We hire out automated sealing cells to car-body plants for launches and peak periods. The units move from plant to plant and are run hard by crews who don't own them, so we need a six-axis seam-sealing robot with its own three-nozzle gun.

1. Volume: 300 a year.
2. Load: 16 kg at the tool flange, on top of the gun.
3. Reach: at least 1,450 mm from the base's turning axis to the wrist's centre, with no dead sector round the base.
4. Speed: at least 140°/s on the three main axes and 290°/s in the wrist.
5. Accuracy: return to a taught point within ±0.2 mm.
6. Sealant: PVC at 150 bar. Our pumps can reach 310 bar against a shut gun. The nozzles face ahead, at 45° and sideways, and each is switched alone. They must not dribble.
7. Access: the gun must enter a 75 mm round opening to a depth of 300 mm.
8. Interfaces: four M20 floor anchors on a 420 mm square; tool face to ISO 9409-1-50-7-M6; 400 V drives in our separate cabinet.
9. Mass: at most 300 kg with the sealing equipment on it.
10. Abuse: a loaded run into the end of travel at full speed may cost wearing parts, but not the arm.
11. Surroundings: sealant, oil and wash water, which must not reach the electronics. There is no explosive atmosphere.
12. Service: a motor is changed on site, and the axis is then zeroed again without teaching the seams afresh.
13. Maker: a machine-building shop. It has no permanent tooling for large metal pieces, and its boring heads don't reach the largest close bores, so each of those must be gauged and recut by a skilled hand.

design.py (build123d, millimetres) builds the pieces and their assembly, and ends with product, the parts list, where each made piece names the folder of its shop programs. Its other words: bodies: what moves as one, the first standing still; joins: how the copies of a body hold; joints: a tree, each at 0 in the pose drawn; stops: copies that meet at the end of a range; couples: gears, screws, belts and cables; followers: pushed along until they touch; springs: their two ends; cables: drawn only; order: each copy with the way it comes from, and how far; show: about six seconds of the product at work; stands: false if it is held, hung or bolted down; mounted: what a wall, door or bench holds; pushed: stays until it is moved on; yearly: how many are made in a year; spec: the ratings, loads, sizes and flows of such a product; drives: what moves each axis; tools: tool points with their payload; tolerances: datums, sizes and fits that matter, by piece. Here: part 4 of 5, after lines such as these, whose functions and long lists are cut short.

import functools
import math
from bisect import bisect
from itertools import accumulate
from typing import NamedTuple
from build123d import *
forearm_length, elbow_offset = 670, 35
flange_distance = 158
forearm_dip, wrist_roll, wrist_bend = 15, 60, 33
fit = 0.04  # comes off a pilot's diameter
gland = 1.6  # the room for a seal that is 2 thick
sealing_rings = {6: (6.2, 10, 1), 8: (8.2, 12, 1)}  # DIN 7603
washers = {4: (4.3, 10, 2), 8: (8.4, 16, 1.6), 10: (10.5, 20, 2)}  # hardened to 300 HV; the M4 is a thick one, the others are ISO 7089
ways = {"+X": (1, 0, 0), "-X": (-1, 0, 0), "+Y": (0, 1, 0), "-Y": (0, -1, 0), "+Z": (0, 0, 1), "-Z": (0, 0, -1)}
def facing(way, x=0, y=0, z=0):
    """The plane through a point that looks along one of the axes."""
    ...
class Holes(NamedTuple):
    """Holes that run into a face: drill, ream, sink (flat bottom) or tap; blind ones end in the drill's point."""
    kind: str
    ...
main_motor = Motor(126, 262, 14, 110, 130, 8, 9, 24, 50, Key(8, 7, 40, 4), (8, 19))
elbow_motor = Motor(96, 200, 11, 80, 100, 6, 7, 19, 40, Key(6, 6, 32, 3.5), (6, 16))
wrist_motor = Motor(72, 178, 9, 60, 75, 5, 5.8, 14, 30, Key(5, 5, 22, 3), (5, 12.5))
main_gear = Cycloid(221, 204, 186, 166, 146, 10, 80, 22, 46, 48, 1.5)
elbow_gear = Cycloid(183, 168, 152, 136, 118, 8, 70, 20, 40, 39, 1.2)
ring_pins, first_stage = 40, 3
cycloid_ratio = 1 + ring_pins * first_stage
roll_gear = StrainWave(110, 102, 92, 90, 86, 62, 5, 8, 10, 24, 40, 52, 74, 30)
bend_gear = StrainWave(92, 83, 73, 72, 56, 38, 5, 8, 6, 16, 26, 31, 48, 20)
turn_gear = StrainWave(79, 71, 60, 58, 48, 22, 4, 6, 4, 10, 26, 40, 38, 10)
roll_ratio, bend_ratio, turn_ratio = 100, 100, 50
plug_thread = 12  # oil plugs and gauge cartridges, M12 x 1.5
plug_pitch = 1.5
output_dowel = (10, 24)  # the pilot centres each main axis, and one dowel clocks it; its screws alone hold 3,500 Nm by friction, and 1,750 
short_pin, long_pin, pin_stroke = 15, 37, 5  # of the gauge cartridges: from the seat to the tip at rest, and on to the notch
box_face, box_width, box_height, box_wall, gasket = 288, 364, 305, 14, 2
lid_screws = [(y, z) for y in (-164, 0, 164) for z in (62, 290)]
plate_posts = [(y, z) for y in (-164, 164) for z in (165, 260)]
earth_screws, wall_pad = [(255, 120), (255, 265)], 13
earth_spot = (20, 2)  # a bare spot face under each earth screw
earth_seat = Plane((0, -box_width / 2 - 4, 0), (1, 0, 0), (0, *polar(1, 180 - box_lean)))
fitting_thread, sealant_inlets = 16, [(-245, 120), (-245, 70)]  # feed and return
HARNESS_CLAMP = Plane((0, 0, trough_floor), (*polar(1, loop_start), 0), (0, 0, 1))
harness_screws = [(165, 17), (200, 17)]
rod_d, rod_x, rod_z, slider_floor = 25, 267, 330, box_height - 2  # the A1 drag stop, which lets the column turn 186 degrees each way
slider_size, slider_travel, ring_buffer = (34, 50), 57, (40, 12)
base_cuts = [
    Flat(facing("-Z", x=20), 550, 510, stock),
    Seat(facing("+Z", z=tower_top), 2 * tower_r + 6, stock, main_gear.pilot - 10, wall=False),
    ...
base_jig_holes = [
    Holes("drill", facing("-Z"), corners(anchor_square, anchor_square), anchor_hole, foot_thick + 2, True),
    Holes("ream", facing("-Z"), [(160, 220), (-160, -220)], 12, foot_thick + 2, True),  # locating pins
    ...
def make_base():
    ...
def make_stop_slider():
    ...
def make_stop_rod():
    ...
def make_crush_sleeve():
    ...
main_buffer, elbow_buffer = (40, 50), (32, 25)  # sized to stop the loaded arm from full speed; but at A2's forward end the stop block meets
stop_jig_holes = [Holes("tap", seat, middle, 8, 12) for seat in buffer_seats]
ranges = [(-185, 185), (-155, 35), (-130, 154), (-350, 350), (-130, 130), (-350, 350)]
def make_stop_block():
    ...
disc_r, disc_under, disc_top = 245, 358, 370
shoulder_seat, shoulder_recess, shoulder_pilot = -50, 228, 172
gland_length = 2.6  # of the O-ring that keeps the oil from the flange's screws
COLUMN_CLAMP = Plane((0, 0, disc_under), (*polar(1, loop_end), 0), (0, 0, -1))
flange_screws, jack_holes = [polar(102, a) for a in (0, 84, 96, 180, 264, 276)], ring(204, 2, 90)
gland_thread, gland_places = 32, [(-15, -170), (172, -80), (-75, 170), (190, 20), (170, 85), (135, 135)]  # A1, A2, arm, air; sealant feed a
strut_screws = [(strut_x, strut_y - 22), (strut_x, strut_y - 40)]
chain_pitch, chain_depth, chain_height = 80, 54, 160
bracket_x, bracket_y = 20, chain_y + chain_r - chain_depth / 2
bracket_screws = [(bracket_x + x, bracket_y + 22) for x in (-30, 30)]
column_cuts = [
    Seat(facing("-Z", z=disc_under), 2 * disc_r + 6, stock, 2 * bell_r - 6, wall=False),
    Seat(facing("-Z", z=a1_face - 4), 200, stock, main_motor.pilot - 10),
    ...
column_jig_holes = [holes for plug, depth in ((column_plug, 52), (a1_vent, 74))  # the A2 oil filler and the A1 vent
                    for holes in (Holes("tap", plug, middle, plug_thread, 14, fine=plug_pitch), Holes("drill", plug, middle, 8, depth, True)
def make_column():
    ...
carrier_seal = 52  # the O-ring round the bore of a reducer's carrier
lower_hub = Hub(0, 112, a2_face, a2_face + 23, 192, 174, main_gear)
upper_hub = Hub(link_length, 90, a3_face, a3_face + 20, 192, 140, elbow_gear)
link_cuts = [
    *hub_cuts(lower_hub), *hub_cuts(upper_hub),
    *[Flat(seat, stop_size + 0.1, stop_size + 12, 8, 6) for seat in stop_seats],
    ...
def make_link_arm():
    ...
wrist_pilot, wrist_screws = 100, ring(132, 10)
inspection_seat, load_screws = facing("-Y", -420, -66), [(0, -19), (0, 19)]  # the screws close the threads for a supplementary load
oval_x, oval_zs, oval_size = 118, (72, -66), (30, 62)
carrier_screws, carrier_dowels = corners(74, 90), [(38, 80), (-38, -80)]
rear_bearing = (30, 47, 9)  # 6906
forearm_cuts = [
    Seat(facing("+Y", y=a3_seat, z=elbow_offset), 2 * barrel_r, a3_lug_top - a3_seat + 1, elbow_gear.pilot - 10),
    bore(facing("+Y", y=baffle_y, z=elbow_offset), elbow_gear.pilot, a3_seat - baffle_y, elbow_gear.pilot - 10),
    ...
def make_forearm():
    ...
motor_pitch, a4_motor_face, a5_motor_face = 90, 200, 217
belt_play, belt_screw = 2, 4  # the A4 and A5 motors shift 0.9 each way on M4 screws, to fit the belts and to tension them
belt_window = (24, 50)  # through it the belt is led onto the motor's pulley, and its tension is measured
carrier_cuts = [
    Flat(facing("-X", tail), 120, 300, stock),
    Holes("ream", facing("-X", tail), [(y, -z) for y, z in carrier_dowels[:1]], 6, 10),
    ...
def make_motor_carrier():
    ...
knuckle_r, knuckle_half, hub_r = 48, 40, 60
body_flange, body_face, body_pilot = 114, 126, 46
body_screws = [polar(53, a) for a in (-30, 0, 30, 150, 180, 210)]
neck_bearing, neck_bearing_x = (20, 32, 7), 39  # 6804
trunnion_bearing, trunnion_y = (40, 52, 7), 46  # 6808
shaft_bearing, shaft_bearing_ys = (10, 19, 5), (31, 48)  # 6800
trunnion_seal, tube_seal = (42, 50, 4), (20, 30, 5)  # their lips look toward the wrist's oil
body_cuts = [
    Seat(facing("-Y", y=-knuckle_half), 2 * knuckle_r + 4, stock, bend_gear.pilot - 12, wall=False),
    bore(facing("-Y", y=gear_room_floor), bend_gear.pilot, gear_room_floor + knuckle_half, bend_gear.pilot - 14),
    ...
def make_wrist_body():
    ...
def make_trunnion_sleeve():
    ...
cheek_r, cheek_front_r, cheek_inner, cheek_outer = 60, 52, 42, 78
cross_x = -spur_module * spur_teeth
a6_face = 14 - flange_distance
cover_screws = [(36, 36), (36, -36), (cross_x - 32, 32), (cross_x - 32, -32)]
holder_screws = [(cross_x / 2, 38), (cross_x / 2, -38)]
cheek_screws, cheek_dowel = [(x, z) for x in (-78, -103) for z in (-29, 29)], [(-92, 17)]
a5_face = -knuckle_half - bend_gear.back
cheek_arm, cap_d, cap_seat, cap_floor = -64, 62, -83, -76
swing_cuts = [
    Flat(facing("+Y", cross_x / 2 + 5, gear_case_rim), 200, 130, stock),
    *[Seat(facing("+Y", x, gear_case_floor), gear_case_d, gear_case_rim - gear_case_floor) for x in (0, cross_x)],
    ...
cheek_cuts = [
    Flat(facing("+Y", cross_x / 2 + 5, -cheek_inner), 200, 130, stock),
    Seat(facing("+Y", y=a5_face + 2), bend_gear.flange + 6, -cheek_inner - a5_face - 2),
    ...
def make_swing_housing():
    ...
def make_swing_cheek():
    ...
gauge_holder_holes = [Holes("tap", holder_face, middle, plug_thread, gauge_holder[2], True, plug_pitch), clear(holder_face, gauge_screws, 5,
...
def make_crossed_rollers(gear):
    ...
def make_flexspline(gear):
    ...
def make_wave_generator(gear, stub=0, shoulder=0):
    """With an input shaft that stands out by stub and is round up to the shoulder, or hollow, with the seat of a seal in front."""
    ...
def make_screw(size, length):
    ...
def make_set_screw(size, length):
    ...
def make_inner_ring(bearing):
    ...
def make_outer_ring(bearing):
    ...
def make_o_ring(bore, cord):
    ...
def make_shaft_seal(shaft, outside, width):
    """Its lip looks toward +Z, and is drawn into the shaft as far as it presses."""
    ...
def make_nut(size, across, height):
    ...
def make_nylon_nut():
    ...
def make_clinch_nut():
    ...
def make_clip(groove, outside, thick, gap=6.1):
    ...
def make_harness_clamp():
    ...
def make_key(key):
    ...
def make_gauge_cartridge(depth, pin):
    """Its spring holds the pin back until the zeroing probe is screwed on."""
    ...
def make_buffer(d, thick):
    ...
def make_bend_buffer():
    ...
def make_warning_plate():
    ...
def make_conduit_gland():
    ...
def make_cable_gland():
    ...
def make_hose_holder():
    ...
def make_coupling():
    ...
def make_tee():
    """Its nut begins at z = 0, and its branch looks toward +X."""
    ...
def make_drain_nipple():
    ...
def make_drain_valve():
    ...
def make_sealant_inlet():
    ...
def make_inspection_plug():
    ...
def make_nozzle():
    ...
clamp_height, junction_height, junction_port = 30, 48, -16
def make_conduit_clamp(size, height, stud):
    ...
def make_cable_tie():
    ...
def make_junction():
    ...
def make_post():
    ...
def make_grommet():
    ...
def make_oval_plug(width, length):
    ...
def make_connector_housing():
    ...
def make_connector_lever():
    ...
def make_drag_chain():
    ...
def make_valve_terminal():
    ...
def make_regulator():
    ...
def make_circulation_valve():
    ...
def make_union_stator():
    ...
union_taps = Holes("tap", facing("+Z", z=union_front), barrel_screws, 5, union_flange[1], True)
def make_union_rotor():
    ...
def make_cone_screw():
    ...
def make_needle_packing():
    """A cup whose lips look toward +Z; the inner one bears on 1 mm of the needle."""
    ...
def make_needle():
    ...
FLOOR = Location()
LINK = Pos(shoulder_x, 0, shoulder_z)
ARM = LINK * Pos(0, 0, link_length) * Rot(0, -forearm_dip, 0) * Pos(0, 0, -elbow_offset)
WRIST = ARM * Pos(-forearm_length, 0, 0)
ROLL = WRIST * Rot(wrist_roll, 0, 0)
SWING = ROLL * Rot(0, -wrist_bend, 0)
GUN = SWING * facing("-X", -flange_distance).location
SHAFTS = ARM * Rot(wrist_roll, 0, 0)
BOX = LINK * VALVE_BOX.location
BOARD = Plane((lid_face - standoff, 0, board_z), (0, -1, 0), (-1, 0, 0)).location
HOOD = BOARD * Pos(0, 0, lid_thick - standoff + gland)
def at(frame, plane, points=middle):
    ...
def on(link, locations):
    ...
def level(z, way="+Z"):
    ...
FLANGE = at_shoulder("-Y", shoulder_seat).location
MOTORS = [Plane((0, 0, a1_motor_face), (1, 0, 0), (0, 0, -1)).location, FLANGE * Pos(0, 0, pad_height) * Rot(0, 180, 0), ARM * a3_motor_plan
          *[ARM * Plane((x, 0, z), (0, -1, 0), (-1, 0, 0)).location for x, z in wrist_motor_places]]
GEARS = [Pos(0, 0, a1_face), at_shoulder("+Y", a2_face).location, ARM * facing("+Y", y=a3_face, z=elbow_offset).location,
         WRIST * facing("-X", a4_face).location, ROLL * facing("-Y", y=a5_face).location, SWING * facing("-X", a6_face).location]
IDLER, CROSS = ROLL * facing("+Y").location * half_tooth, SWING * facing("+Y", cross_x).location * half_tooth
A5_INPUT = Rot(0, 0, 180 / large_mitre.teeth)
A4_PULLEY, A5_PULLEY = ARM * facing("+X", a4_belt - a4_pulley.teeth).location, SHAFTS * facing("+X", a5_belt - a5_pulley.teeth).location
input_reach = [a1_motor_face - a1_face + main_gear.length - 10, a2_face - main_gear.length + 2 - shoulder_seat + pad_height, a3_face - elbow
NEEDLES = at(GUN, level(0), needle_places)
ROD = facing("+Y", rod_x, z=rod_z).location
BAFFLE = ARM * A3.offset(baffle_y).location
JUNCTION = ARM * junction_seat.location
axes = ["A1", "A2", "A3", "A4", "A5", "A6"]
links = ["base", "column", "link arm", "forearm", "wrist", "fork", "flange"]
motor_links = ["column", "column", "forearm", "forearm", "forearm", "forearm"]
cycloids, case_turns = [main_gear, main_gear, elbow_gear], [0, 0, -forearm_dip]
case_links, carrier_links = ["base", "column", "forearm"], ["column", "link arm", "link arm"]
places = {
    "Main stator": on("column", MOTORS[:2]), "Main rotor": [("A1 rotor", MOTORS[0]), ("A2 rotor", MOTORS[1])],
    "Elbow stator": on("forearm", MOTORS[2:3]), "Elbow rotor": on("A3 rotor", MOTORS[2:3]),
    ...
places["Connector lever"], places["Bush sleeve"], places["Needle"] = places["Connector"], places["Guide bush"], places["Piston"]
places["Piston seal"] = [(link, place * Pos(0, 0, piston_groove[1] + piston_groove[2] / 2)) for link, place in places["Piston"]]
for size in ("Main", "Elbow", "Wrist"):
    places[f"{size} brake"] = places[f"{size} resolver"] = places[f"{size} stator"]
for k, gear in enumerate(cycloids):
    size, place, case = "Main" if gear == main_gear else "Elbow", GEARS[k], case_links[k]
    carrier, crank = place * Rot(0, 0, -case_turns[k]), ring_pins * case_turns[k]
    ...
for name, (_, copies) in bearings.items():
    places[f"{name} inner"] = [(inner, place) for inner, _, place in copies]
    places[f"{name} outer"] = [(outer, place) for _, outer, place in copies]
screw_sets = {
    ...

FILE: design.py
    "Load screw": (5, 12, "forearm", at(ARM, inspection_seat, load_screws)),
    "Shoulder flange screw": (6, 25, "column", at(FLANGE, level(shoulder_flange_thick - 6.5), flange_screws)),
    "Hub cover screw": (5, 12, "link arm", [p for hub in (lower_hub, upper_hub) for p in at(LINK, hub.plane("+Y", hub.rim + hub_cover_thick), hub.cover_screws)]),
    "Carrier screw": (8, 75, "forearm", at(ARM, facing("+X", a5_motor_face), carrier_screws)),
    "Wrist screw": (6, 50, "forearm", at(WRIST, facing("-X", housing_front), wrist_screws)),
    "Wrist body screw": (6, 25, "wrist", at(ROLL, facing("-X", body_flange), body_screws)),
    "Cheek screw": (6, 30, "fork", at(SWING, facing("-Y", y=cheek_arm + 6.5), cheek_screws)),
    "Gear cover screw": (4, 12, "fork", at(SWING, facing("+Y", y=cheek_outer), cover_screws)),
    "Hose bracket screw": (6, 20, "fork", at(SWING, facing("+Y", y=cheek_outer + holder_thick), holder_screws)),
    "Union screw": (6, 12, "fork", at(SWING, facing("+Y", y=cheek_outer + holder_thick), union_screws)),
    "Adapter screw": (6, 25, "flange", at(GUN, level(adapter_thick), tool_holes[1::2])),
    "Barrel screw": (5, 20, "flange", at(GUN, level(union_front + barrel_flange), barrel_screws)),
    "Lance screw": (5, 20, "flange", at(GUN, level(barrel_end + lance_flange), lance_screws)),
    "Manifold screw": (6, 30, "flange", at(GUN, level(block_back - 7))),
    "Head screw": (5, 80, "flange", at(GUN, level(screw_floor), block_screws)),
    "Lid screw": (6, 16, "base", at(FLOOR, facing("+X", lid_face), lid_screws)),
    "Plate screw": (6, 12, "base", at(FLOOR, facing("+X", plate_back + plate_thick), plate_posts)),
    "Connector screw": (4, 20, "base", at(FLOOR, facing("+X", plate_back + plate_thick + 5), connector_screws)),
    "Board screw": (3, 8, "base", at(BOARD, level(board_thick), board_holes)),
    "Hood screw": (4, 10, "base", at(HOOD, level(hood_flange), hood_screws)),
    "Inner earth screw": (8, 25, "base", at(FLOOR, earth_seat.offset(-earth_spot[1]), earth_screws[:1])),
    "Earth screw": (8, 12, "base", at(FLOOR, earth_seat.offset(-earth_spot[1]), earth_screws[1:])),
    "Harness clamp screw": (6, 16, "base", at(FLOOR, HARNESS_CLAMP.offset(6), harness_screws)),
    "Column clamp screw": (6, 20, "column", at(FLOOR, COLUMN_CLAMP.offset(6), harness_screws)),
    "Strut screw": (8, 20, "column", at(FLOOR, level(strut_foot_top), strut_screws)),
    "Bracket screw": (8, 16, "column", at(FLOOR, level(disc_top + stay_thick), bracket_screws)),
    "Fitting plate screw": (6, 16, "column", at(FLOOR, facing("+X", strut_side + bracket_thick), fitting_screws)),
    "Chain screw": (6, 12, "column", [facing(way, x, y, z).location for way, x, y in (
        ("+Y", near_screw_x, near_y + chain_depth / 2 + bracket_thick), ("-Y", far_screw_x, bracket_y - stay_thick)) for z in chain_screws_z]),
    "Valve box screw": (6, 12, "link arm", at(BOX, level(box_thick), box_screws)),
    "Valve screw": (4, 10, "link arm", at(BOX, level(box_thick + 6), valve_screws)),
    "Box cover screw": (4, 8, "link arm", at(BOX, level(box_depth + box_thick), box_cover_screws)),
}
places.update({name: on(link, spots) for name, (_, _, link, spots) in screw_sets.items()})


def placed(name, piece):
    return [place * piece for _, place in places[name]]


def screws(name):
    return placed(name, make_screw(*screw_sets[name][:2]))


if __name__ == "__main__":
    assembly = Compound(children=[
        FLOOR * make_base(),  # Base-1
        FLOOR * make_sheet(lid_gasket),  # Lid gasket-1
        FLOOR * make_sheet(box_lid, lid_jig_holes),  # Box lid-1
        FLOOR * make_sheet(connector_plate),  # Connector plate-1
        BOARD * make_resolver_board(),  # Resolver board-1
        HOOD * Pos(0, 0, -(gland + gasket) / 2) * make_sheet(hood_gasket),  # Hood gasket-1
        HOOD * make_board_hood(),  # Board hood-1
        FLOOR * make_column(),  # Column-1
        FLANGE * make_shoulder_flange(),  # Shoulder flange-1
        FLANGE * Pos(0, 0, shoulder_flange_thick - 4) * make_o_ring(shoulder_flange_d, 5),  # Shoulder seal-1
        FLANGE * Pos(0, 0, -gland_length / 2) * make_o_ring(shoulder_pilot, 2),  # Flange O-ring-1
        FLANGE * level(shoulder_web + a2_seal[2], "-Z").location * make_shaft_seal(*a2_seal),  # A2 shaft seal-1
        BAFFLE * make_oil_baffle(),  # Oil baffle-1
        BAFFLE * Pos(0, 0, baffle_lip) * make_shaft_seal(*a3_seal),  # A3 shaft seal-1
        ROD * make_stop_rod(),  # Stop rod-1
        Pos(rod_x, 0, rod_z) * make_stop_slider(),  # Stop slider-1
        FLOOR * make_sheet(strut, strut_jig_holes),  # Strut-1
        FLOOR * make_sheet(strut_foot),  # Strut foot-1
        FLOOR * make_sheet(fitting_plate),  # Fitting plate-1
        FLOOR * make_sheet(chain_bracket, bracket_jig_holes),  # Chain bracket-1
        relief_seat.location * make_conduit_clamp(37, chain_depth / 2, stay_thick),  # Relief clamp-1
        FLOOR * make_drag_chain(),  # Drag chain-1
        LINK * make_link_arm(),  # Link arm-1
        LINK * lower_hub.plane("+Y", lower_hub.rim).location * make_sheet(lower_cover),  # Lower hub cover-1
        LINK * upper_hub.plane("+Y", upper_hub.rim).location * make_sheet(upper_cover),  # Upper hub cover-1
        LINK * make_sheet(valve_tray, tray_jig_holes),  # Valve box tray-1
        LINK * make_sheet(valve_cover),  # Valve box cover-1
        BOX * Pos(*terminal_place, box_thick) * make_valve_terminal(),  # Valve terminal-1
        BOX * Pos(*regulator_place, box_thick) * make_regulator(),  # Regulator-1
        BOX * Pos(*circulation_place, box_thick) * make_circulation_valve(),  # Circulation valve-1
        ARM * make_forearm(),  # Forearm-1
        ARM * make_motor_carrier(),  # Motor carrier-1
        JUNCTION * make_junction(),  # Harness junction-1
        ARM * inspection_seat.location * make_inspection_plug(),  # Inspection plug-1
        ARM * facing("+X", a4_shaft.front).location * make_shaft(a4_shaft),  # A4 shaft-1
        SHAFTS * facing("+X", a5_shaft.front).location * make_shaft(a5_shaft),  # A5 shaft-1
        SHAFTS * facing("+X", a6_shaft.front).location * make_shaft(a6_shaft),  # A6 shaft-1
        A4_PULLEY * make_pulley(a4_pulley),  # A4 pulley-1
        A5_PULLEY * make_pulley(a5_pulley),  # A5 pulley-1
        WRIST * facing("+X").location * make_wrist_housing(),  # Wrist housing-1
        ROLL * facing("+X").location * make_roll_hub(),  # Roll hub-1
        ROLL * make_wrist_body(),  # Wrist body-1
        ROLL * facing("-X", a4_face).location * make_shaft_seal(*tube_seal),  # Tube seal-1
        WRIST * facing("-X", generator_seat[1]).location * make_shaft_seal(*tube_seal),  # Generator seal-1
        WRIST * facing("-X", a4_seal_floor).location * make_shaft_seal(*a4_seal),  # A4 shaft seal-1
        WRIST * facing("+X", a4_seat + housing_seal[1] / 2).location * make_o_ring(roll_gear.pilot, 1.5),  # A4 O-ring-1
        ROLL * facing("+Y", y=knuckle_half).location * make_trunnion_sleeve(),  # Trunnion sleeve-1
        ROLL * facing("+Y", y=cheek_inner).location * make_shaft_seal(*trunnion_seal),  # Trunnion seal-1
        SWING * make_swing_housing(),  # Swing housing-1
        SWING * make_swing_cheek(),  # Swing cheek-1
        SWING * facing("-Y", y=cap_seat).location * make_cheek_cap(),  # Cheek cap-1
        SWING * make_sheet(gear_cover),  # Gear cover-1
        SWING * make_sheet(hose_bracket),  # Hose bracket-1
        GEARS[5] * make_tool_flange(),  # Tool flange-1
        GUN * make_gun_adapter(),  # Gun adapter-1
        GUN * make_union_stator(),  # Union stator-1
        GUN * make_union_rotor(),  # Union rotor-1
        GUN * make_gun_barrel(),  # Gun barrel-1
        GUN * make_lance(),  # Lance-1
        GUN * make_manifold(),  # Manifold-1
        GUN * make_valve_block(),  # Valve block-1
        GUN * make_nozzle_head(),  # Nozzle head-1
        MOTORS[0] * make_input_gear(main_gear, main_motor, input_reach[0]),  # A1 input gear-1
        MOTORS[1] * make_input_gear(main_gear, main_motor, input_reach[1]),  # A2 input gear-1
        MOTORS[2] * make_input_gear(elbow_gear, elbow_motor, input_reach[2], a3_land, a3_cone),  # A3 input gear-1
        GEARS[3] * make_wave_case(roll_gear),  # A4 gear case-1
        GEARS[3] * make_crossed_rollers(roll_gear),  # A4 crossed rollers-1
        ROLL * facing("-X", a4_face).location * make_flexspline(roll_gear),  # A4 flexspline-1
        GEARS[3] * make_wave_generator(roll_gear),  # A4 wave generator-1
        GEARS[4] * make_wave_case(bend_gear),  # A5 gear case-1
        GEARS[4] * make_crossed_rollers(bend_gear),  # A5 crossed rollers-1
        SWING * facing("-Y", y=a5_face).location * make_flexspline(bend_gear),  # A5 flexspline-1
        GEARS[4] * A5_INPUT * make_wave_generator(bend_gear, 15, -a5_face - bend_gear.length - large_mitre.back),  # A5 wave generator-1
        GEARS[5] * make_wave_case(turn_gear),  # A6 gear case-1
        GEARS[5] * make_crossed_rollers(turn_gear),  # A6 crossed rollers-1
        GEARS[5] * make_flexspline(turn_gear),  # A6 flexspline-1
        GEARS[5] * make_wave_generator(turn_gear, 18, cross_x - a6_face - turn_gear.length - small_mitre.back),  # A6 wave generator-1
        *placed("Main stator", make_stator(main_motor)),  # Main stator
        *placed("Main rotor", make_rotor(main_motor)),  # Main rotor
        *placed("Main brake", make_brake(main_motor)),  # Main brake
        *placed("Main resolver", make_resolver(main_motor)),  # Main resolver
        *placed("Elbow stator", make_stator(elbow_motor)),  # Elbow stator
        *placed("Elbow rotor", make_rotor(elbow_motor)),  # Elbow rotor
        *placed("Elbow brake", make_brake(elbow_motor)),  # Elbow brake
        *placed("Elbow resolver", make_resolver(elbow_motor)),  # Elbow resolver
        *placed("Wrist stator", make_stator(wrist_motor)),  # Wrist stator
        *placed("Wrist rotor", make_rotor(wrist_motor)),  # Wrist rotor
        *placed("Wrist brake", make_brake(wrist_motor)),  # Wrist brake
        *placed("Wrist resolver", make_resolver(wrist_motor)),  # Wrist resolver
        *placed("Socket rotor", make_rotor(wrist_motor, socket=True)),  # Socket rotor
        *placed("Motor plug", make_motor_plug()),  # Motor plug
        *placed("Main gear case", make_cycloid_case(main_gear)),  # Main gear case
        *placed("Main gear carrier", make_cycloid_carrier(main_gear)),  # Main gear carrier
        *placed("Main crankshaft", make_crankshaft(main_gear)),  # Main crankshaft
        *placed("Main cycloid disc", make_cycloid_disc(main_gear)),  # Main cycloid disc
        *placed("Main gear bearing", make_main_bearing(main_gear)),  # Main gear bearing
        *placed("Main lip seal", make_lip_seal(main_gear)),  # Main lip seal
        *placed("Main O-ring", make_o_ring(main_gear.pilot - 4, 2)),  # Main O-ring
        *placed("Elbow gear case", make_cycloid_case(elbow_gear)),  # Elbow gear case
        *placed("Elbow gear carrier", make_cycloid_carrier(elbow_gear)),  # Elbow gear carrier
        *placed("Elbow crankshaft", make_crankshaft(elbow_gear)),  # Elbow crankshaft
        *placed("Elbow cycloid disc", make_cycloid_disc(elbow_gear)),  # Elbow cycloid disc
        *placed("Elbow gear bearing", make_main_bearing(elbow_gear)),  # Elbow gear bearing
        *placed("Elbow lip seal", make_lip_seal(elbow_gear)),  # Elbow lip seal
        *placed("Elbow O-ring", make_o_ring(elbow_gear.pilot - 4, 2)),  # Elbow O-ring
        *placed("Motor pulley", make_pulley(motor_pulley)),  # Motor pulley
        *placed("Belt", make_belt()),  # Belt
        *placed("Pulley set screw", make_set_screw(5, set_screw_length)),  # Pulley set screw
        *placed("Pulley washer", make_ring(*pulley_washer)),  # Pulley washer
        *placed("Main sealing ring", make_ring(*sealing_rings[8])),  # Main sealing ring
        *placed("Elbow sealing ring", make_ring(*sealing_rings[6])),  # Elbow sealing ring
        *placed("Pulley screw", make_screw(5, 12)),  # Pulley screw
        *placed("Needle bearing", make_ring(needle_bearing[0] + fit, *needle_bearing[1:])),  # Needle bearing
        *placed("Guide bush", make_ring(*guide_bush)),  # Guide bush
        *placed("Bush sleeve", make_ring(guide_bush[1], bush_sleeve, guide_bush[2])),  # Bush sleeve
        *placed("Thrust washer", make_ring(*thrust_washer)),  # Thrust washer
        *placed("Stop washer", make_ring(*stop_washer)),  # Stop washer
        *placed("Snap ring", make_clip(*snap_ring)),  # Snap ring
        *placed("Small snap ring", make_clip(*small_snap_ring, 3)),  # Small snap ring
        *placed("Large mitre gear", make_mitre_gear(large_mitre)),  # Large mitre gear
        *placed("Small mitre gear", make_mitre_gear(small_mitre)),  # Small mitre gear
        *placed("Gear shaft", make_gear_shaft()),  # Gear shaft
        *placed("Spur gear", make_spur_gear()),  # Spur gear
        *placed("Key", make_key(gear_key)),  # Key
        *placed("Main key", make_key(main_motor.key)),  # Main key
        *placed("Elbow key", make_key(elbow_motor.key)),  # Elbow key
        *placed("Wrist key", make_key(wrist_motor.key)),  # Wrist key
        *placed("Tube key", make_key(a5_pulley.key)),  # Tube key
        *placed("Tube bearing inner", make_inner_ring(rear_bearing)),  # Tube bearing inner
        *placed("Tube bearing outer", make_outer_ring(rear_bearing)),  # Tube bearing outer
        *placed("Neck bearing inner", make_inner_ring(neck_bearing)),  # Neck bearing inner
        *placed("Neck bearing outer", make_outer_ring(neck_bearing)),  # Neck bearing outer
        *placed("Trunnion bearing inner", make_inner_ring(trunnion_bearing)),  # Trunnion bearing inner
        *placed("Trunnion bearing outer", make_outer_ring(trunnion_bearing)),  # Trunnion bearing outer
        *placed("Shaft bearing inner", make_inner_ring(shaft_bearing)),  # Shaft bearing inner
        *placed("Shaft bearing outer", make_outer_ring(shaft_bearing)),  # Shaft bearing outer
        *placed("Piston", make_piston()),  # Piston
        *placed("Piston seal", make_o_ring(15, 1.5)),  # Piston seal
        *placed("Tail seal", make_o_ring(tail_d, 1.5)),  # Tail seal
        *placed("Valve spring", make_valve_spring()),  # Valve spring
        *placed("Spring washer", make_ring(*spring_washer)),  # Spring washer
        *placed("Needle packing", make_needle_packing()),  # Needle packing
        *placed("Needle seal", make_o_ring(needle_d, 1)),  # Needle seal
        *placed("Valve seat", make_ring(*valve_seat)),  # Valve seat
        *placed("Passage seal", make_o_ring(passage_d, 1)),  # Passage seal
        *placed("Head seal", make_o_ring(chamber_d, 1.5)),  # Head seal
        *placed("Port seal", make_o_ring(port_d, 1.5)),  # Port seal
        *placed("Gun pin", make_ring(0, *small_dowel)),  # Gun pin
        *placed("Needle", make_needle()),  # Needle
        *placed("Nozzle", make_nozzle()),  # Nozzle
        *placed("Gun set screw", make_cone_screw()),  # Gun set screw
        *placed("Dowel", make_ring(0, 6, 16)),  # Dowel
        *placed("Output dowel", make_ring(0, *output_dowel)),  # Output dowel
        *placed("Main washer", make_ring(*washers[10])),  # Main washer
        *placed("Elbow washer", make_ring(*washers[8])),  # Elbow washer
        *placed("Motor washer", make_ring(*washers[belt_screw])),  # Motor washer
        *placed("Stop block", make_stop_block()),  # Stop block
        *placed("Main buffer", make_buffer(*main_buffer)),  # Main buffer
        *placed("Buffer", make_buffer(*elbow_buffer)),  # Buffer
        *placed("Ring buffer", make_ring(0.97 * rod_d, *ring_buffer)),  # Ring buffer
        *placed("Crush sleeve", make_crush_sleeve()),  # Crush sleeve
        *placed("Bend buffer", make_bend_buffer()),  # Bend buffer
        *placed("Warning plate", make_warning_plate()),  # Warning plate
        *placed("Gauge holder", make_gauge_holder()),  # Gauge holder
        *placed("Holder screw", make_screw(5, 16)),  # Holder screw
        *placed("Gauge cartridge", make_gauge_cartridge(8, short_pin)),  # Gauge cartridge
        *placed("Long cartridge", make_gauge_cartridge(12, long_pin)),  # Long cartridge
        *placed("Oil plug", make_set_screw(plug_thread, 10)),  # Oil plug
        *placed("Small oil plug", make_set_screw(*small_plug)),  # Small oil plug
        *placed("Oval plug", make_oval_plug(*oval_size)),  # Oval plug
        *placed("Window plug", make_oval_plug(*belt_window)),  # Window plug
        *placed("Harness clamp", make_harness_clamp()),  # Harness clamp
        *placed("Bonding screw", make_screw(6, 10)),  # Bonding screw
        *placed("Conduit gland", make_conduit_gland()),  # Conduit gland
        *placed("Hose holder", make_hose_holder()),  # Hose holder
        *placed("Lock nut", make_nut(conduit_thread, 56, 7)),  # Lock nut
        *placed("Bulkhead nut", make_nut(fitting_thread, 24, 8)),  # Bulkhead nut
        *placed("Earth nut", make_nut(8, 13, 6.8)),  # Earth nut
        *placed("Strut nut", make_nylon_nut()),  # Strut nut
        *placed("Clinch nut", make_clinch_nut()),  # Clinch nut
        *placed("Drain nipple", make_drain_nipple()),  # Drain nipple
        *placed("Drain valve", make_drain_valve()),  # Drain valve
        *placed("Carrier O-ring", make_o_ring(carrier_seal, 2)),  # Carrier O-ring
        *placed("E-clip", make_clip(*e_clip)),  # E-clip
        *placed("Sealant inlet", make_sealant_inlet()),  # Sealant inlet
        *placed("Coupling", make_coupling()),  # Coupling

        *placed("Tee", make_tee()),  # Tee
        *placed("Conduit clamp", make_conduit_clamp(29, clamp_height, 9)),  # Conduit clamp
        *placed("Cable tie", make_cable_tie()),  # Cable tie
        *placed("Lid grommet", make_grommet()),  # Lid grommet
        *placed("Standoff", make_ring(3, 4.2, standoff)),  # Standoff
        *placed("Hood gland", make_cable_gland()),  # Hood gland
        *placed("Gland nut", make_nut(small_gland, *gland_nut)),  # Gland nut
        *placed("Post", make_post()),  # Post
        *placed("Connector", make_connector_housing()),  # Connector
        *placed("Connector lever", make_connector_lever()),  # Connector lever
        *placed("Back shell", make_back_shell()),  # Back shell
        *placed("Shell gasket", make_sheet(shell_gasket)),  # Shell gasket
        *screws("A1 case screw"),  # A1 case screw
        *screws("A1 output screw"),  # A1 output screw
        *screws("A2 case screw"),  # A2 case screw
        *screws("A2 output screw"),  # A2 output screw
        *screws("A3 case screw"),  # A3 case screw
        *screws("A3 output screw"),  # A3 output screw
        *screws("A4 case screw"),  # A4 case screw
        *screws("A4 output screw"),  # A4 output screw
        *screws("A5 case screw"),  # A5 case screw
        *screws("A5 output screw"),  # A5 output screw
        *screws("A6 case screw"),  # A6 case screw
        *screws("A6 output screw"),  # A6 output screw
        *screws("A1 draw screw"),  # A1 draw screw
        *screws("A2 draw screw"),  # A2 draw screw
        *screws("A3 draw screw"),  # A3 draw screw
        *screws("Main motor screw"),  # Main motor screw
        *screws("Elbow motor screw"),  # Elbow motor screw
        *screws("Wrist motor screw"),  # Wrist motor screw
        *screws("Belt motor screw"),  # Belt motor screw
        *screws("Stop screw"),  # Stop screw
        *screws("Load screw"),  # Load screw
        *screws("Shoulder flange screw"),  # Shoulder flange screw
        *screws("Hub cover screw"),  # Hub cover screw
        *screws("Carrier screw"),  # Carrier screw
        *screws("Wrist screw"),  # Wrist screw
        *screws("Wrist body screw"),  # Wrist body screw
        *screws("Cheek screw"),  # Cheek screw
        *screws("Gear cover screw"),  # Gear cover screw
        *screws("Hose bracket screw"),  # Hose bracket screw
        *screws("Union screw"),  # Union screw
        *screws("Adapter screw"),  # Adapter screw
        *screws("Barrel screw"),  # Barrel screw
        *screws("Lance screw"),  # Lance screw
        *screws("Manifold screw"),  # Manifold screw
        *screws("Head screw"),  # Head screw
        *screws("Lid screw"),  # Lid screw
        *screws("Plate screw"),  # Plate screw
        *screws("Connector screw"),  # Connector screw
        *screws("Board screw"),  # Board screw
        *screws("Hood screw"),  # Hood screw
        *screws("Inner earth screw"),  # Inner earth screw
        *screws("Earth screw"),  # Earth screw
        *screws("Harness clamp screw"),  # Harness clamp screw
        *screws("Column clamp screw"),  # Column clamp screw
        *screws("Strut screw"),  # Strut screw
        *screws("Bracket screw"),  # Bracket screw
        *screws("Fitting plate screw"),  # Fitting plate screw
        *screws("Chain screw"),  # Chain screw
        *screws("Valve box screw"),  # Valve box screw
        *screws("Valve screw"),  # Valve screw
        *screws("Box cover screw"),  # Box cover screw
    ])


# ------------------------------------------------------------------ The product
def every(name, first=1, count=None):
    """The names of a piece's copies: all of them, or count from the first."""
    return [f"{name}-{k}" for k in range(first, first + (count or len(places.get(name, "1"))))]


def point(place, *spot):
    return list((place * Pos(*spot or (0, 0, 0))).position)


def way(place, name="+Z"):
    return [round(b - a, 6) for a, b in zip(point(place), point(place, *ways[name]))]


def made(name, material, finish, *holes):
    return {name: {"folder": name.lower().replace(" ", "_"), "material": material, "finish": finish, "threads": threads(*holes)}}


def threads(*features):
    return [thread(f.d, f.pitch, f.face.from_local_coords((x, y, 0)), f.face.from_local_coords((x, y, -f.depth)))
            for f in features if isinstance(f, Holes) and f.kind == "tap" for x, y in f.points]


def thread(d, pitch, start, stop, male=False):
    return {"male": male, "d": d, "pitch": pitch, "from": list(start), "to": list(stop)}


def bought(what, finish, grams, material="steel", threaded=()):
    return {"bought": what, "finish": finish, "material": material, "grams": grams, "threads": list(threaded)}


def stud(d, pitch, depth):
    return [thread(d, pitch, (0, 0, 0), (0, 0, -depth), True)]


white, black, cast, bar = "#e9e7e0 paint", "#26262a paint", "aluminium A356", "aluminium 6061-T6"  # the castings are heat-treated to T6
pieces = {
    **made("Base", "ductile iron", black, *base_cuts, *base_jig_holes),
    **made("Column", cast, white, *column_cuts, *column_jig_holes),
    **made("Link arm", cast, white, *link_cuts),
    **made("Forearm", cast, white, *forearm_cuts),
    **made("Motor carrier", cast, white, *carrier_cuts),
    **made("Wrist body", cast, white, *body_cuts),
    **made("Swing housing", cast, white, *swing_cuts),
    **made("Swing cheek", cast, white, *cheek_cuts),
    **made("Shoulder flange", bar, white, *shoulder_flange_cuts),
    **made("Wrist housing", bar, white, *wrist_housing_cuts, *housing_jig_holes),
    **made("Roll hub", bar, white, *roll_hub_cuts),
    **made("Oil baffle", bar, "aluminium"),
    **made("Cheek cap", bar, white),
    **made("Tool flange", "steel C45", "blackened steel", *tool_flange_cuts),
    **made("A4 shaft", "hardened shaft steel", "steel"),
    **made("A5 shaft", "hardened shaft steel", "steel"),
    **made("A6 shaft", "steel C45", "steel"),
    **made("A4 pulley", "steel C45", "blackened steel", set_screw_hole(a4_pulley)),
    **made("A5 pulley", bar, "aluminium", set_screw_hole(a5_pulley)),
    **made("Motor pulley", bar, "aluminium"),
    **made("Gear shaft", "alloy steel 42CrMo4", "steel"),
    **made("Trunnion sleeve", "bearing steel 100Cr6", "steel"),
    **made("Stop rod", "hardened shaft steel", "steel"),
    **made("Crush sleeve", "aluminium 3003-H14", "aluminium"),
    **made("Stop slider", "steel C45", "blackened steel"),
    **made("Stop block", "steel C45", "zinc steel", *stop_jig_holes),
    **made("Gauge holder", "mild steel S235", "zinc steel", *gauge_holder_holes),
    **made("Back shell", bar, black, *shell_cuts),
    **made("Shell gasket", "rubber NBR", "black rubber"),
    **made("Gun adapter", "stainless steel 303", "stainless steel", *adapter_jig_holes),
    **made("Gun barrel", bar, "aluminium", *barrel_cuts),
    **made("Lance", bar, "aluminium", *lance_cuts),
    **made("Manifold", bar, "aluminium", *manifold_cuts),
    **made("Piston", "brass C360", "brass"),
    **made("Valve spring", "spring steel", "steel"),
    **made("Valve block", "stainless steel 303", "stainless steel"),
    **made("Nozzle head", "stainless steel 303", "stainless steel", *head_cuts),
    **made("Lower hub cover", "aluminium 5052-H32", white),
    **made("Upper hub cover", "aluminium 5052-H32", white),
    **made("Gear cover", "aluminium 5052-H32", white),
    **made("Lid gasket", "rubber NBR", "black rubber"),
    **made("Box lid", "mild steel S235", black, *lid_jig_holes),
    **made("Board hood", "PC", "#8d8f92 plastic"),
    **made("Hood gasket", "rubber NBR", "black rubber"),
    **made("Connector plate", "mild steel S235", "#d8d8d4 paint"),
    **made("Strut", "mild steel S235", "zinc steel"),
    **made("Strut foot", "mild steel S235", "zinc steel"),
    **made("Fitting plate", "mild steel S235", "zinc steel"),
    **made("Chain bracket", "mild steel S235", "zinc steel", *bracket_jig_holes),
    **made("Hose bracket", "mild steel S235", "zinc steel"),
    **made("Valve box tray", "stainless steel 304", "stainless steel"),
    **made("Valve box cover", "aluminium 5052-H32", "#c2988a paint"),
    **made("Resolver board", "FR4", "green"),
    **{name: {"bought": f"ISO4762 M{size}x{length}"} for name, (size, length, _, _) in screw_sets.items()},
    "Pulley set screw": {"bought": f"ISO4026 M5x{set_screw_length}"},
    "Pulley screw": {"bought": "ISO4762 M5x12"},
    "Gun set screw": bought("cone point set screw ISO 4027 M6 x 8", "steel", 1, "steel", stud(6, 1, 6)),
    "Holder screw": {"bought": "ISO4762 M5x16"},
    "Bonding screw": {"bought": "ISO4762 M6x10"},
    "Main washer": {"bought": "ISO7089 M10"},
    "Elbow washer": {"bought": "ISO7089 M8"},
    "Motor washer": bought("thick hardened washer 4.3 x 10 x 2", "blackened steel", 1),
    "Spring washer": bought("large washer ISO 7093 M5", "stainless steel", 1.4, "stainless steel"),
    "Output dowel": {"bought": "ISO2338 10x24"},
    "Gun pin": {"bought": "ISO2338 3x16"},
    "Dowel": {"bought": "ISO2338 6x16"},
    "Standoff": {"bought": f"STANDOFF M3x{standoff}"},
    "Hood gland": {"bought": f"GLAND M{small_gland}"},
    "Gland nut": bought("lock nut M16 x 1.5", "black plastic", 1.5, "PA6", [thread(small_gland, 1.5, (0, 0, 0), (0, 0, gland_nut[1]))]),
    "Shoulder seal": {"bought": "ORING 220x5"},
    "Head seal": {"bought": "ORING 6x1.5"},
    "Passage seal": {"bought": "ORING 6x1"},
    "Port seal": {"bought": "ORING 4x1.5"},
    "Tail seal": {"bought": "ORING 5x1.5"},
    "Piston seal": {"bought": "ORING 15x1.5"},
    "Needle seal": {"bought": "ORING 1.5x1"},
    "Needle packing": bought("spring-energised PTFE rod seal 1.5 x 5 x 3, 400 bar", "white plastic", 0.1, "PTFE") | {"flexible": True},
    "Tube seal": bought("radial shaft seal DIN 3760 20 x 30 x 5", "black rubber", 3, "rubber NBR"),
    "Generator seal": bought("radial shaft seal DIN 3760 20 x 30 x 5, FKM", "black rubber", 3, "rubber FKM"),
    "A4 shaft seal": bought("radial shaft seal DIN 3760 30 x 42 x 7, FKM", "black rubber", 8, "rubber FKM"),
    "A4 O-ring": {"bought": "ORING 90x1.5"},
    "Trunnion seal": bought("radial shaft seal 42 x 50 x 4", "black rubber", 3, "rubber NBR"),
    "Snap ring": bought("snap ring SW 20 for shafts", "blackened steel", 0.9, "spring steel") | {"flexible": True},
    "Small snap ring": bought("snap ring SW 10 for shafts", "blackened steel", 0.2, "spring steel") | {"flexible": True},
    "Main O-ring": {"bought": "ORING 182x2"},
    "Elbow O-ring": {"bought": "ORING 148x2"},
    "Flange O-ring": {"bought": "ORING 172x2"},
    "Carrier O-ring": {"bought": "ORING 52x2"},
    "A2 shaft seal": bought("radial shaft seal DIN 3760 36 x 50 x 7", "black rubber", 9, "rubber NBR"),
    "A3 shaft seal": bought("radial shaft seal DIN 3760 25 x 35 x 5", "black rubber", 4, "rubber NBR"),
    "E-clip": {"bought": "DIN6799 7"},
    "Bulkhead nut": {"bought": "ISO4035 M16x1.5"},
    "Earth nut": {"bought": "ISO4032 M8"},
    "Strut nut": {"bought": "ISO7040 M6"},
    "Clinch nut": {"bought": "CLINCH M4"},
    **{f"Neck bearing {part}": {"bought": "BEARING 6804"} for part in ("inner", "outer")},
    **{f"Shaft bearing {part}": {"bought": "BEARING 6800"} for part in ("inner", "outer")},
    **{f"Tube bearing {part}": bought("ball bearing 6906-2RS, 30 x 47 x 9", "steel", 24) for part in ("inner", "outer")},
    **{f"Trunnion bearing {part}": bought("ball bearing 6808-2RS, 40 x 52 x 7", "steel", 16) for part in ("inner", "outer")},
    "Needle bearing": bought("sealed needle roller bearing HK1012-2RS, 10 x 14 x 12", "steel", 5),
    "Thrust washer": bought("thrust washer 10 x 16 x 3", "bronze", 3, "phosphor bronze"),
    "Stop washer": bought("thrust washer 10 x 13 x 1", "bronze", 0.4, "sintered bronze"),
    "Guide bush": bought("sintered bush 10 x 12 x 12 in a rubber sleeve", "bronze", 3, "sintered bronze"),
    "Bush sleeve": bought("sintered bush 10 x 12 x 12 in a rubber sleeve", "black rubber", 0.5, "rubber NBR"),
    "Spur gear": bought("spur gear m1.25, 60 teeth, case-hardened, teeth ground to grade 6, bore 9 with keyway", "steel", 340),
    **{name: bought("parallel key DIN 6885 A {} x {} x {}".format(*key), "steel", grams) for name, key, grams in (
        ("Key", gear_key, 0.5), ("Main key", main_motor.key, 17), ("Elbow key", elbow_motor.key, 9), ("Wrist key", wrist_motor.key, 4), ("Tube key", a5_pulley.key, 1))},
    "Main sealing ring": bought("copper sealing ring DIN 7603 A 8 x 12 x 1", "copper", 0.5, "copper"),
    "Elbow sealing ring": bought("copper sealing ring DIN 7603 A 6 x 10 x 1", "copper", 0.4, "copper"),
    "Pulley washer": bought("large washer DIN 440 R M5, 5.5 x 18 x 2", "zinc steel", 3.6),
    "Belt": bought("toothed belt HTD 330-5M-9", "black rubber", 12, "rubber"),
    "Large mitre gear": bought("mitre gear m1.5, 32 teeth, hardened, teeth ground, bore 20 with flat", "steel", 95),
    "Small mitre gear": bought("mitre gear m1.25, 20 teeth, hardened, teeth ground, bore 10 with flat", "steel", 14),
    "Motor plug": bought("keyed circular plug M23, 630 V 20 A", "chrome", 90, "zinc", [thread(socket_thread, 1, (0, 0, 0), (0, 0, 10))]),
    "Main buffer": bought("stop buffer 40 x 50, polyurethane on a steel plate with M8 stud", "#b9b9b4 plastic", 96, "steel", stud(8, 1.25, 10)),
    "Buffer": bought("stop buffer 32 x 25, polyurethane on a steel plate with M8 stud", "#b9b9b4 plastic", 39, "steel", stud(8, 1.25, 10)),
    "Ring buffer": bought("ring buffer 25 x 40 x 12, polyurethane", "black rubber", 11, "TPU"),
    "Bend buffer": bought("buffer pad 20 x 36 x 8, polyurethane", "#d8d6cc rubber", 7, "TPU"),
    "Warning plate": bought("engraved warning plate 50 x 18 x 1: arm falls, prop it before unscrewing the motor", "#e6b422 paint", 2.4, "aluminium"),
    "Gauge cartridge": bought("zeroing gauge cartridge M12 x 1.5 with cap, pin 15", "steel", 20, "steel", stud(plug_thread, plug_pitch, 8)),
    "Long cartridge": bought("zeroing gauge cartridge M12 x 1.5 with cap, pin 37", "steel", 26, "steel", stud(plug_thread, plug_pitch, 12)),
    "Inspection plug": bought("screw plug DIN 908 M12 x 1.5", "zinc steel", 11, "steel", stud(plug_thread, plug_pitch, 9)),
    "Oil plug": bought("magnetic oil plug DIN 906 M12 x 1.5", "steel", 7, "steel", stud(plug_thread, plug_pitch, 10)),
    "Small oil plug": bought("oil plug DIN 906 M10 x 1", "steel", 3.5, "steel", stud(small_plug[0], 1, small_plug[1])),
    "Drain nipple": bought("hose nipple M12 x 1.5 with sealing ring", "brass", 22, "brass C360", stud(plug_thread, plug_pitch, 10)),
    "Drain valve": bought("bulkhead oil drain and fill valve M16 x 1.5 with cap", "zinc steel", 75, "steel", stud(fitting_thread, 1.5, bulkhead_stud)),
    "Sealant inlet": bought("bulkhead hose union M16 x 1.5, 350 bar", "stainless steel", 90, "stainless steel", stud(fitting_thread, 1.5, wall_pad + 16)),
    "Harness clamp": bought("twin clamp for corrugated conduit 42, with foot", "black plastic", 110, "PA6"),
    "Oval plug": bought("oval blanking plug 30 x 62", "#3a3a3e rubber", 9, "rubber NBR"),
    "Window plug": bought("oval blanking plug 24 x 50", "#3a3a3e rubber", 6, "rubber NBR"),
    "Lid grommet": bought("cable grommet for a 32 hole in 4 mm sheet", "black rubber", 3, "rubber"),
    "Cable tie": bought("cable tie 7.6 x 150", "white plastic", 1.5, "PA6"),
    "Conduit clamp": bought("conduit clamp 29 with M6 stud", "zinc steel", 28, "steel", stud(6, 1, 9)),
    "Relief clamp": bought("conduit clamp 37 with M6 stud", "zinc steel", 32, "steel", stud(6, 1, stay_thick)),
    "Harness junction": bought("conduit distributor 42 with M6 stud", "black plastic", 48, "PA6", stud(6, 1, 9)),
    "Conduit gland": bought("conduit gland M32 x 1.5", "#4a4c52 plastic", 45, "PA6", stud(gland_thread, 1.5, 12)),
    "Hose holder": bought("swivel holder M48 x 1.5 for corrugated hose", "black plastic", 70, "PA6", stud(conduit_thread, 1.5, 14)),
    "Lock nut": bought("lock nut M48 x 1.5", "black plastic", 8, "PA6", [thread(conduit_thread, 1.5, (0, 0, 0), (0, 0, 7))]),
    "Coupling": bought("high-pressure bulkhead quick coupling 350 bar, M16 x 1.5", "chrome", 440, "stainless steel", stud(fitting_thread, 1.5, bulkhead_stud)),
    "Tee": bought("long run tee with swivel nut M16 x 1.5, 350 bar", "stainless steel", 110, "stainless steel", [thread(fitting_thread, 1.5, (0, 0, 0), (0, 0, nipple))]),
    "Post": bought("hexagon spacer M6 x 24, male and female", "zinc steel", 16, "steel", stud(6, 1, 16) + [thread(6, 1, (0, 0, post_height), (0, 0, post_height - 12))]),
    "Connector": bought("rectangular connector size 24 B with hood and coding pins, 500 V 16 A", "#a4a6ab paint", 420, "aluminium"),
    "Connector lever": bought("rectangular connector size 24 B with hood and coding pins, 500 V 16 A", "black plastic", 25, "PA6"),
    "Drag chain": bought("drag chain 54 x 160, 13 links of pitch 80, with end brackets and steel thread inserts", "black plastic", 2300, "PA6-GF30",
                         [thread(6, 1, (x, y, z), (x, y + depth, z)) for x, y, depth in ((near_screw_x, near_y + chain_depth / 2, -8), (far_screw_x, bracket_y, 8)) for z in chain_screws_z]),
    "Valve terminal": bought("pneumatic valve terminal, four 5/2 solenoid valves, 24 V 3 W, IP65", "#5b6f8f plastic", 660, "aluminium"),
    "Regulator": bought("sealant pressure regulator, air piloted, 310 bar", "stainless steel", 1500, "stainless steel"),
    "Circulation valve": bought("air-operated sealant shut-off valve, 350 bar", "stainless steel", 560, "stainless steel"),
    "Union stator": bought("rotary union, two passages 350 bar and three for air", "aluminium", 2300, "aluminium",
                           [thread(6, 1, (cheek_outer, 0, -x - flange_distance), (cheek_outer - 12, 0, -x - flange_distance)) for x, _ in union_screws]),
    "Union rotor": bought("rotary union, two passages 350 bar and three for air", "stainless steel", 1800, "stainless steel", threads(union_taps)),
    "Valve seat": bought("carbide valve seat 1.2 x 6 x 4, ground and lapped", "steel", 1.6, "tungsten carbide"),
    "Needle": bought("carbide valve needle 1.5 x 23 with shank 2, ground cone", "steel", 0.7, "tungsten carbide"),
    "Nozzle": bought("carbide flat-stream nozzle M8 x 1", "stainless steel", 8, "stainless steel", stud(nozzle_thread, 1, 8)),
}
for size, motor, rating, brake, grams in (("Main", main_motor, "9 Nm 2.8 kW", 20, (8600, 2500, 1200, 200)), ("Elbow", elbow_motor, "4 Nm 1.3 kW", 7, (4000, 1100, 600, 200)),
                                          ("Wrist", wrist_motor, "1.1 Nm 0.65 kW", 2, (1900, 500, 300, 150))):
    what = f"AC servo motor, flange {motor.frame}, {rating}, 400 V, with 24 V brake of {brake} Nm, resolver and PTC thermal protector"
    sockets = [thread(socket_thread, 1, (x, y, z + 9), (x, y, z), True) for x, y, z in motor.plugs]
    for part, finish, mass in zip(("stator", "rotor", "brake", "resolver"), ("#1d1b20 paint", "steel", "blackened steel", "copper"), grams):
        pieces[f"{size} {part}"] = bought(what, finish, mass, "steel", {"stator": sockets, "rotor": threads(motor.centre_tap)}.get(part, ()))
pieces["Socket rotor"] = pieces["Wrist rotor"] | {"threads": []}  # the A6 motor is the same type with a splined socket in place of its shaft end
for size, gear, rating, grams, inputs in (("Main", main_gear, "1,225 Nm", (4500, 4900, 400, 950, 200, 30, 450), axes[:2]), ("Elbow", elbow_gear, "600 Nm", (2800, 3100, 230, 560, 170, 25, 390), axes[2:3])):
    what = f"two-stage cycloidal reducer {cycloid_ratio}:1, {rating}, with angular-contact main bearings"
    names = [f"{size} {part}" for part in ("gear case", "gear carrier", "crankshaft", "cycloid disc", "gear bearing", "lip seal")]
    pieces.update({name: bought(what, "steel", mass) for name, mass in zip(names, grams)})
    pieces.update({f"{axis} input gear": bought(what, "steel", grams[-1]) for axis in inputs})
    pieces[names[1]]["threads"] = threads(Holes("tap", facing("+Z"), gear.output_screws, gear.screw, 2 * gear.screw + 2))
    pieces[names[5]].update(finish="black rubber", material="rubber NBR")
for axis, gear, ratio, grams in (("A4", roll_gear, roll_ratio, (800, 68, 450, 250)), ("A5", bend_gear, bend_ratio, (540, 46, 220, 150)), ("A6", turn_gear, turn_ratio, (430, 38, 150, 90))):
    what = f"strain wave reducer {ratio}:1, flange {gear.flange}, with crossed roller bearing"
    pieces.update({f"{axis} {part}": bought(what, "steel", mass) for part, mass in zip(("gear case", "crossed rollers", "flexspline", "wave generator"), grams)})
    pieces[f"{axis} flexspline"]["threads"] = threads(Holes("tap", facing("+Z"), gear.output_screws, gear.screw, 2 * gear.screw + 2))

single_pieces = {
    "base": ["Base", "Lid gasket", "Box lid", "Connector plate", "Resolver board", "Hood gasket", "Board hood", "Stop rod"], "A1 stop": ["Stop slider"],
    "column": ["Column", "Shoulder flange", "Shoulder seal", "Flange O-ring", "A2 shaft seal", "Strut", "Strut foot", "Fitting plate", "Chain bracket", "Relief clamp",
               "Drag chain"],
    "link arm": ["Link arm", "Lower hub cover", "Upper hub cover", "Valve box tray", "Valve box cover", "Valve terminal", "Regulator", "Circulation valve"],
    "forearm": ["Forearm", "Oil baffle", "A3 shaft seal", "Motor carrier", "Harness junction", "Inspection plug", "Wrist housing", "A4 shaft seal", "A4 O-ring", "A4 gear case", "A4 crossed rollers"],
    "wrist": ["Wrist body", "Trunnion sleeve", "Roll hub", "Tube seal", "A4 flexspline", "A5 gear case", "A5 crossed rollers"],
    "fork": ["Swing housing", "Trunnion seal", "Swing cheek", "Cheek cap", "Gear cover", "Hose bracket", "Union stator", "A5 flexspline", "A6 gear case", "A6 crossed rollers"],
    "flange": ["Tool flange", "A6 flexspline", "Gun adapter", "Union rotor", "Gun barrel", "Lance", "Manifold", "Valve block", "Nozzle head"],
    "A1 rotor": ["A1 input gear"], "A2 rotor": ["A2 input gear"], "A3 rotor": ["A3 input gear"],
    "A4 shaft": ["A4 shaft", "A4 pulley", "A4 wave generator", "Generator seal"], "A5 shaft": ["A5 shaft", "A5 pulley"], "A6 shaft": ["A6 shaft"],
    "A5 input": ["A5 wave generator"], "A6 input": ["A6 wave generator"],
}
bodies = {link: [f"{name}-1" for name in names] for link, names in single_pieces.items()}
for name, copies in places.items():
    for k, (link, _) in enumerate(copies):
        bodies.setdefault(link, []).append(f"{name}-{k + 1}")


def hinge(name, carrier, place, moves=None, **more):
    return {"name": name, "type": "hinge", "on": carrier, "moves": moves or name, "at": point(place), "axis": way(place), **more}


def couple(follows, drive, ratio, *between, **more):
    return {"follows": follows, "drive": drive, "ratio": ratio, "between": list(between), **more}


# The gun's hose hangs free, so that it can wind round the forearm: with the arm stretched, A5 square and A4 at its end, it takes 1,790 in bends of three diameters
pose = [0, -90, 90 + forearm_dip, wrist_roll, wrist_bend, 0]
AXES = [GEARS[0], LINK * facing("-Y").location, ARM * facing("-Y", z=elbow_offset).location, WRIST * facing("+X").location, ROLL * facing("-Y").location, GUN]
joints = [hinge(axes[k], links[k], AXES[k], links[k + 1], range=[end - pose[k] for end in ranges[k]]) for k in range(6)]
joints += [
    *[hinge(f"{axes[k]} rotor", motor_links[k], MOTORS[k]) for k in range(5)],
    hinge("A4 shaft", "forearm", A4_PULLEY), hinge("A5 shaft", "wrist", ROLL * facing("+X", neck_bearing_x).location),
    hinge("A6 thrust", "wrist", ROLL * facing("+X", small_mitre.back).location), hinge("A6 shaft", "A6 thrust", ROLL * facing("+X", small_mitre.back).location),
    hinge("A5 input", "wrist", GEARS[4]), hinge("A6 idler", "fork", IDLER), hinge("A6 cross", "fork", CROSS), hinge("A6 input", "fork", GEARS[5]),
    *[{"name": f"needle {k + 1}", "type": "slide", "on": "flange", "moves": f"needle {k + 1}", "at": point(place, 0, 0, piston_front), "axis": way(place, "-Z"), "range": [0, needle_lift]}
      for k, place in enumerate(NEEDLES)],
    {"name": "A1 stop", "type": "slide", "on": "base", "moves": "A1 stop", "at": point(ROD), "axis": way(ROD), "range": [-slider_travel, slider_travel]},
]
stops = [{"joint": "A1 stop", "at": side * slider_travel, "between": ["Stop slider-1", buffer]} for side, buffer in zip((-1, 1), every("Ring buffer"))]
stops += [{"joint": f"needle {k}", "at": end, "between": pair} for k in (1, 2, 3) for end, pair in ((0, [f"Needle-{k}", f"Valve seat-{k}"]), (needle_lift, [f"Piston-{k}", "Manifold-1"]))]
springs = [{"copy": f"Valve spring-{k + 1}", "from": ["flange", point(place, 0, 0, spring_foot)], "to": [f"needle {k + 1}", point(place, 0, 0, piston_back)]} for k, place in enumerate(NEEDLES)]
couples = [
    couple("A4 shaft", "A4", -roll_ratio, "A4 wave generator-1", "A4 flexspline-1", unit=True),
    {"follows": "A4 rotor", "drive": "A4 shaft", "between": ["Motor pulley-1", "A4 pulley-1"], "belt": "Belt-1"},
    couple("A5 input", "A5", -bend_ratio, "A5 wave generator-1", "A5 flexspline-1", unit=True),
    couple("A5 shaft", "A5 input", -1, "Large mitre gear-1", "Large mitre gear-2"),
    {"follows": "A5 rotor", "drive": "A5 shaft", "between": ["Motor pulley-2", "A5 pulley-1"], "belt": "Belt-2"},
    couple("A6 input", "A6", -turn_ratio, "A6 wave generator-1", "A6 flexspline-1", unit=True),
    couple("A6 cross", "A6 input", -1, "Small mitre gear-3", "Small mitre gear-4"),
    couple("A6 idler", "A6 cross", -1, "Spur gear-1", "Spur gear-2"),
    couple("A6 thrust", "A5", 1, "Small mitre gear-1", "Small mitre gear-2"),
    couple("A6 shaft", "A6 idler", -1, "Small mitre gear-1", "Small mitre gear-2"),
]
cycloid_units = []
for k, (size, unit) in enumerate((("Main", 1), ("Main", 2), ("Elbow", 1))):
    cranks, discs, case = every(f"{size} crankshaft", 3 * unit - 2, 3), every(f"{size} cycloid disc", 2 * unit - 1, 2), f"{size} gear case-{unit}"
    crank_places = [place for _, place in places[f"{size} crankshaft"][3 * unit - 3:]]
    for i, crank in enumerate(cranks):
        joints.append(hinge(f"{axes[k]} crank {i + 1}", carrier_links[k], crank_places[i]))
        couples.append(couple(f"{axes[k]} crank {i + 1}", f"{axes[k]} rotor", ring_pins / (cycloid_ratio - 1, -cycloid_ratio, -cycloid_ratio)[k], crank, f"{axes[k]} input gear-1", unit=True))
    for i, disc in enumerate(discs):
        joints.append(hinge(f"{axes[k]} disc {i + 1}", f"{axes[k]} crank 1", crank_places[0] * Pos((1 - 2 * i) * cycloids[k].throw, 0, cycloids[k].disc_levels[i])))
        couples.append(couple(f"{axes[k]} disc {i + 1}", f"{axes[k]} crank 1", -1, disc, cranks[0], unit=True))
    couples.append(couple(f"{axes[k]} rotor", axes[k], (1 - cycloid_ratio, -cycloid_ratio, cycloid_ratio)[k], f"{axes[k]} input gear-1", cranks[0], unit=True))
    cycloid_units.append([case, f"{size} gear carrier-{unit}", f"{size} lip seal-{unit}", *every(f"{size} gear bearing", 2 * unit - 1, 2), *cranks, *discs])

motor_units = [[f"{size} stator-{k}", rotor, f"{size} brake-{k}", f"{size} resolver-{k}"] for size, k, rotor in (
    ("Main", 1, "Main rotor-1"), ("Main", 2, "Main rotor-2"), ("Elbow", 1, "Elbow rotor-1"), ("Wrist", 1, "Wrist rotor-1"), ("Wrist", 2, "Wrist rotor-2"), ("Wrist", 3, "Socket rotor-1"))]
wave_units = {axis: [f"{axis} {part}-1" for part in ("gear case", "crossed rollers", "flexspline", "wave generator")] for axis in axes[3:]}
# At the joint: motor torque times ratio times 0.85 (0.65 through a strain wave gear), or the reducer's own limit where that is less.
# A5 and A6 have their reducers' limits for average and repeated peak torque; for full life at 2,000 rpm those give 52 and 21 Nm
ratings = [(915, 2400, 156), (925, 2400, 156), (410, 1100, 156), (70, 200, 330), (64, 107, 330), (34, 44, 615)]
drives = [{"joint": axis, "by": unit[:2], "rated": rated, "peak": peak, "speed": speed, "brake": True} for axis, unit, (rated, peak, speed) in zip(axes, motor_units, ratings)]
drives[4]["with"], drives[5]["with"] = "A4", "A5"  # the A6 motor turns with A4 as well

pressed = [
    ("Neck bearing outer-2", "A4 pulley-1"), ("Trunnion bearing inner-1", "Wrist body-1"), ("Cheek cap-1", "Swing cheek-1"),
    *[(name, "A5 shaft-1") for name in every("Needle bearing") + every("Bush sleeve")], *zip(every("Shaft bearing inner"), ["Gear shaft-1"] * 2 + ["Gear shaft-2"] * 2),
    *zip(every("Dowel"), ["Forearm-1", "Forearm-1", "Swing housing-1", "Tool flange-1", "Union rotor-1", "Union rotor-1", "Gun barrel-1", "Gun barrel-1"]),
    *zip(every("Output dowel"), [unit[1] for unit in cycloid_units]), *zip(every("Gun pin"), ["Lance-1", "Manifold-1", "Manifold-1", "Valve block-1", "Valve block-1"]),
    *[(name, "Nozzle head-1") for name in every("Valve seat")], *[(name, "Valve block-1") for name in every("Needle packing")],
    *[(name, "Box lid-1") for name in every("Standoff")], *[(name, "Valve box tray-1") for name in every("Clinch nut")], *[(name, "Forearm-1") for name in every("Oval plug")],
    *[(name, "Motor carrier-1") for name in every("Window plug")], *[(name, "Stop rod-1") for name in every("Ring buffer")],
    ("Shoulder seal-1", "Column-1"), ("A2 shaft seal-1", "Shoulder flange-1"), ("A3 shaft seal-1", "Oil baffle-1"), ("Tube seal-1", "Roll hub-1"), ("Trunnion seal-1", "Swing housing-1"),
    ("A4 shaft seal-1", "Wrist housing-1"), ("Generator seal-1", "A4 wave generator-1"), ("Trunnion sleeve-1", "Wrist body-1"),
]
bonded = [  # with retaining compound, each against a shoulder or a snap ring; the flats and keys carry the torque
    *zip(every("Large mitre gear"), ["A5 shaft-1", "A5 wave generator-1"]), *zip(every("Small mitre gear"), ["A6 shaft-1", "Gear shaft-1", "Gear shaft-2", "A6 wave generator-1"]),
    *zip(every("Shaft bearing outer"), ["Wrist body-1"] * 2 + ["Swing housing-1"] * 2), *[(name, "A5 shaft-1") for name in every("Neck bearing inner")],
    ("A4 pulley-1", "A4 shaft-1"), ("A5 pulley-1", "A5 shaft-1"), ("A4 shaft-1", "A4 wave generator-1"),
    ("Tube bearing inner-1", "A4 shaft-1"), ("Neck bearing outer-1", "Wrist body-1"), ("Trunnion bearing outer-1", "Swing housing-1"),
    ("Oil baffle-1", "Forearm-1"), ("Stop rod-1", "Base-1"), ("Warning plate-1", "Shoulder flange-1"), ("Warning plate-2", "Forearm-1"), *zip(every("Needle"), every("Piston")), *[(name, "Wrist body-1") for name in every("Bend buffer")],
]


def put(names, place=None, direction="+Z", travel=60):
    """A step of assembly: copies, or all copies of a piece, come from that direction of a frame."""
    names = names if isinstance(names, list) else [names] if names[0] == "@" or names[-1].isdigit() else every(names)
    return {"put": names, "from": way(place, direction), "travel": travel} if place else {"put": names}


def thread_in(names, place, *moves):
    """Copies that come round a corner: their moves from their place outward, as (direction, length)."""
    return {"put": names, "path": [[length * v for v in way(place, direction)] for direction, length in moves]}


def drive_in(name, first=1, count=None, travel=None):
    """Screws and screwed fittings go in along their own axes."""
    return put(every(name, first, count), places[name][first - 1][1], "+Z", travel or (screw_sets[name][1] + 5 if name in screw_sets else 30))


def bearing(name, k):
    return [f"{name} inner-{k}", f"{name} outer-{k}"]


def group(name, *steps):
    return {"group": name, "steps": list(steps)}

def motor_group(k, *steps):
    return group(f"{axes[k]} motor", put(motor_units[k]), {"put": every("Motor plug", 2 * k + 1, 2), "path": [[14 * v for v in way(MOTORS[k])], [50 * v for v in way(MOTORS[k], "+X")]]}, *steps)


def pinion_steps(k, size, copy):
    return put(f"{size} key-{copy}", MOTORS[k], "+X", 10), put(f"{axes[k]} input gear", MOTORS[k]), drive_in(f"{size} sealing ring", copy, 1), drive_in(f"{axes[k]} draw screw")


def reducer_group(k, seal):
    """The dowel is pressed in on the bench, with an anvil under the carrier."""
    return group(f"{axes[k]} reducer", put(cycloid_units[k]), drive_in("Output dowel", k + 1, 1), put(seal, GEARS[k], "-Z", 50))


def gear_shaft_group(k, place):
    return group(f"gear shaft {k}", put(f"Gear shaft-{k}"), put(bearing("Shaft bearing", 2 * k - 1), place, "-Z", 40), put(bearing("Shaft bearing", 2 * k), place, "+Z", 30), put(f"Key-{k}", place, "+X", 10))


def each(name, first=1, count=None, travel=None):
    """Copies that go in along axes of their own, one after another."""
    return [drive_in(name, k, 1, travel) for k in range(first, first + (count or len(places[name])))]


order = [
    put("Base"), drive_in("Drain nipple", travel=380), put("Harness clamp-1", FLOOR, "+Z", 350), drive_in("Harness clamp screw"),
    drive_in("Inner earth screw"), thread_in(["Earth nut-1"], FLOOR, ("+Y", 60), ("+X", 70)), drive_in("Sealant inlet", travel=40),
    put("Stop slider", FLOOR, "+Z", 50), put("Crush sleeve", FLOOR, "+Z", 50), put("Ring buffer", FLOOR, "+Z", 50), put("Stop rod", ROD, "+Z", 360),
    reducer_group(0, "Main O-ring-1"), put("@A1 reducer", FLOOR, "+Z", 60), drive_in("A1 case screw"),
    group("column", put("Column"), put("Harness clamp-2", FLOOR, "-Z", 20), drive_in("Column clamp screw")),
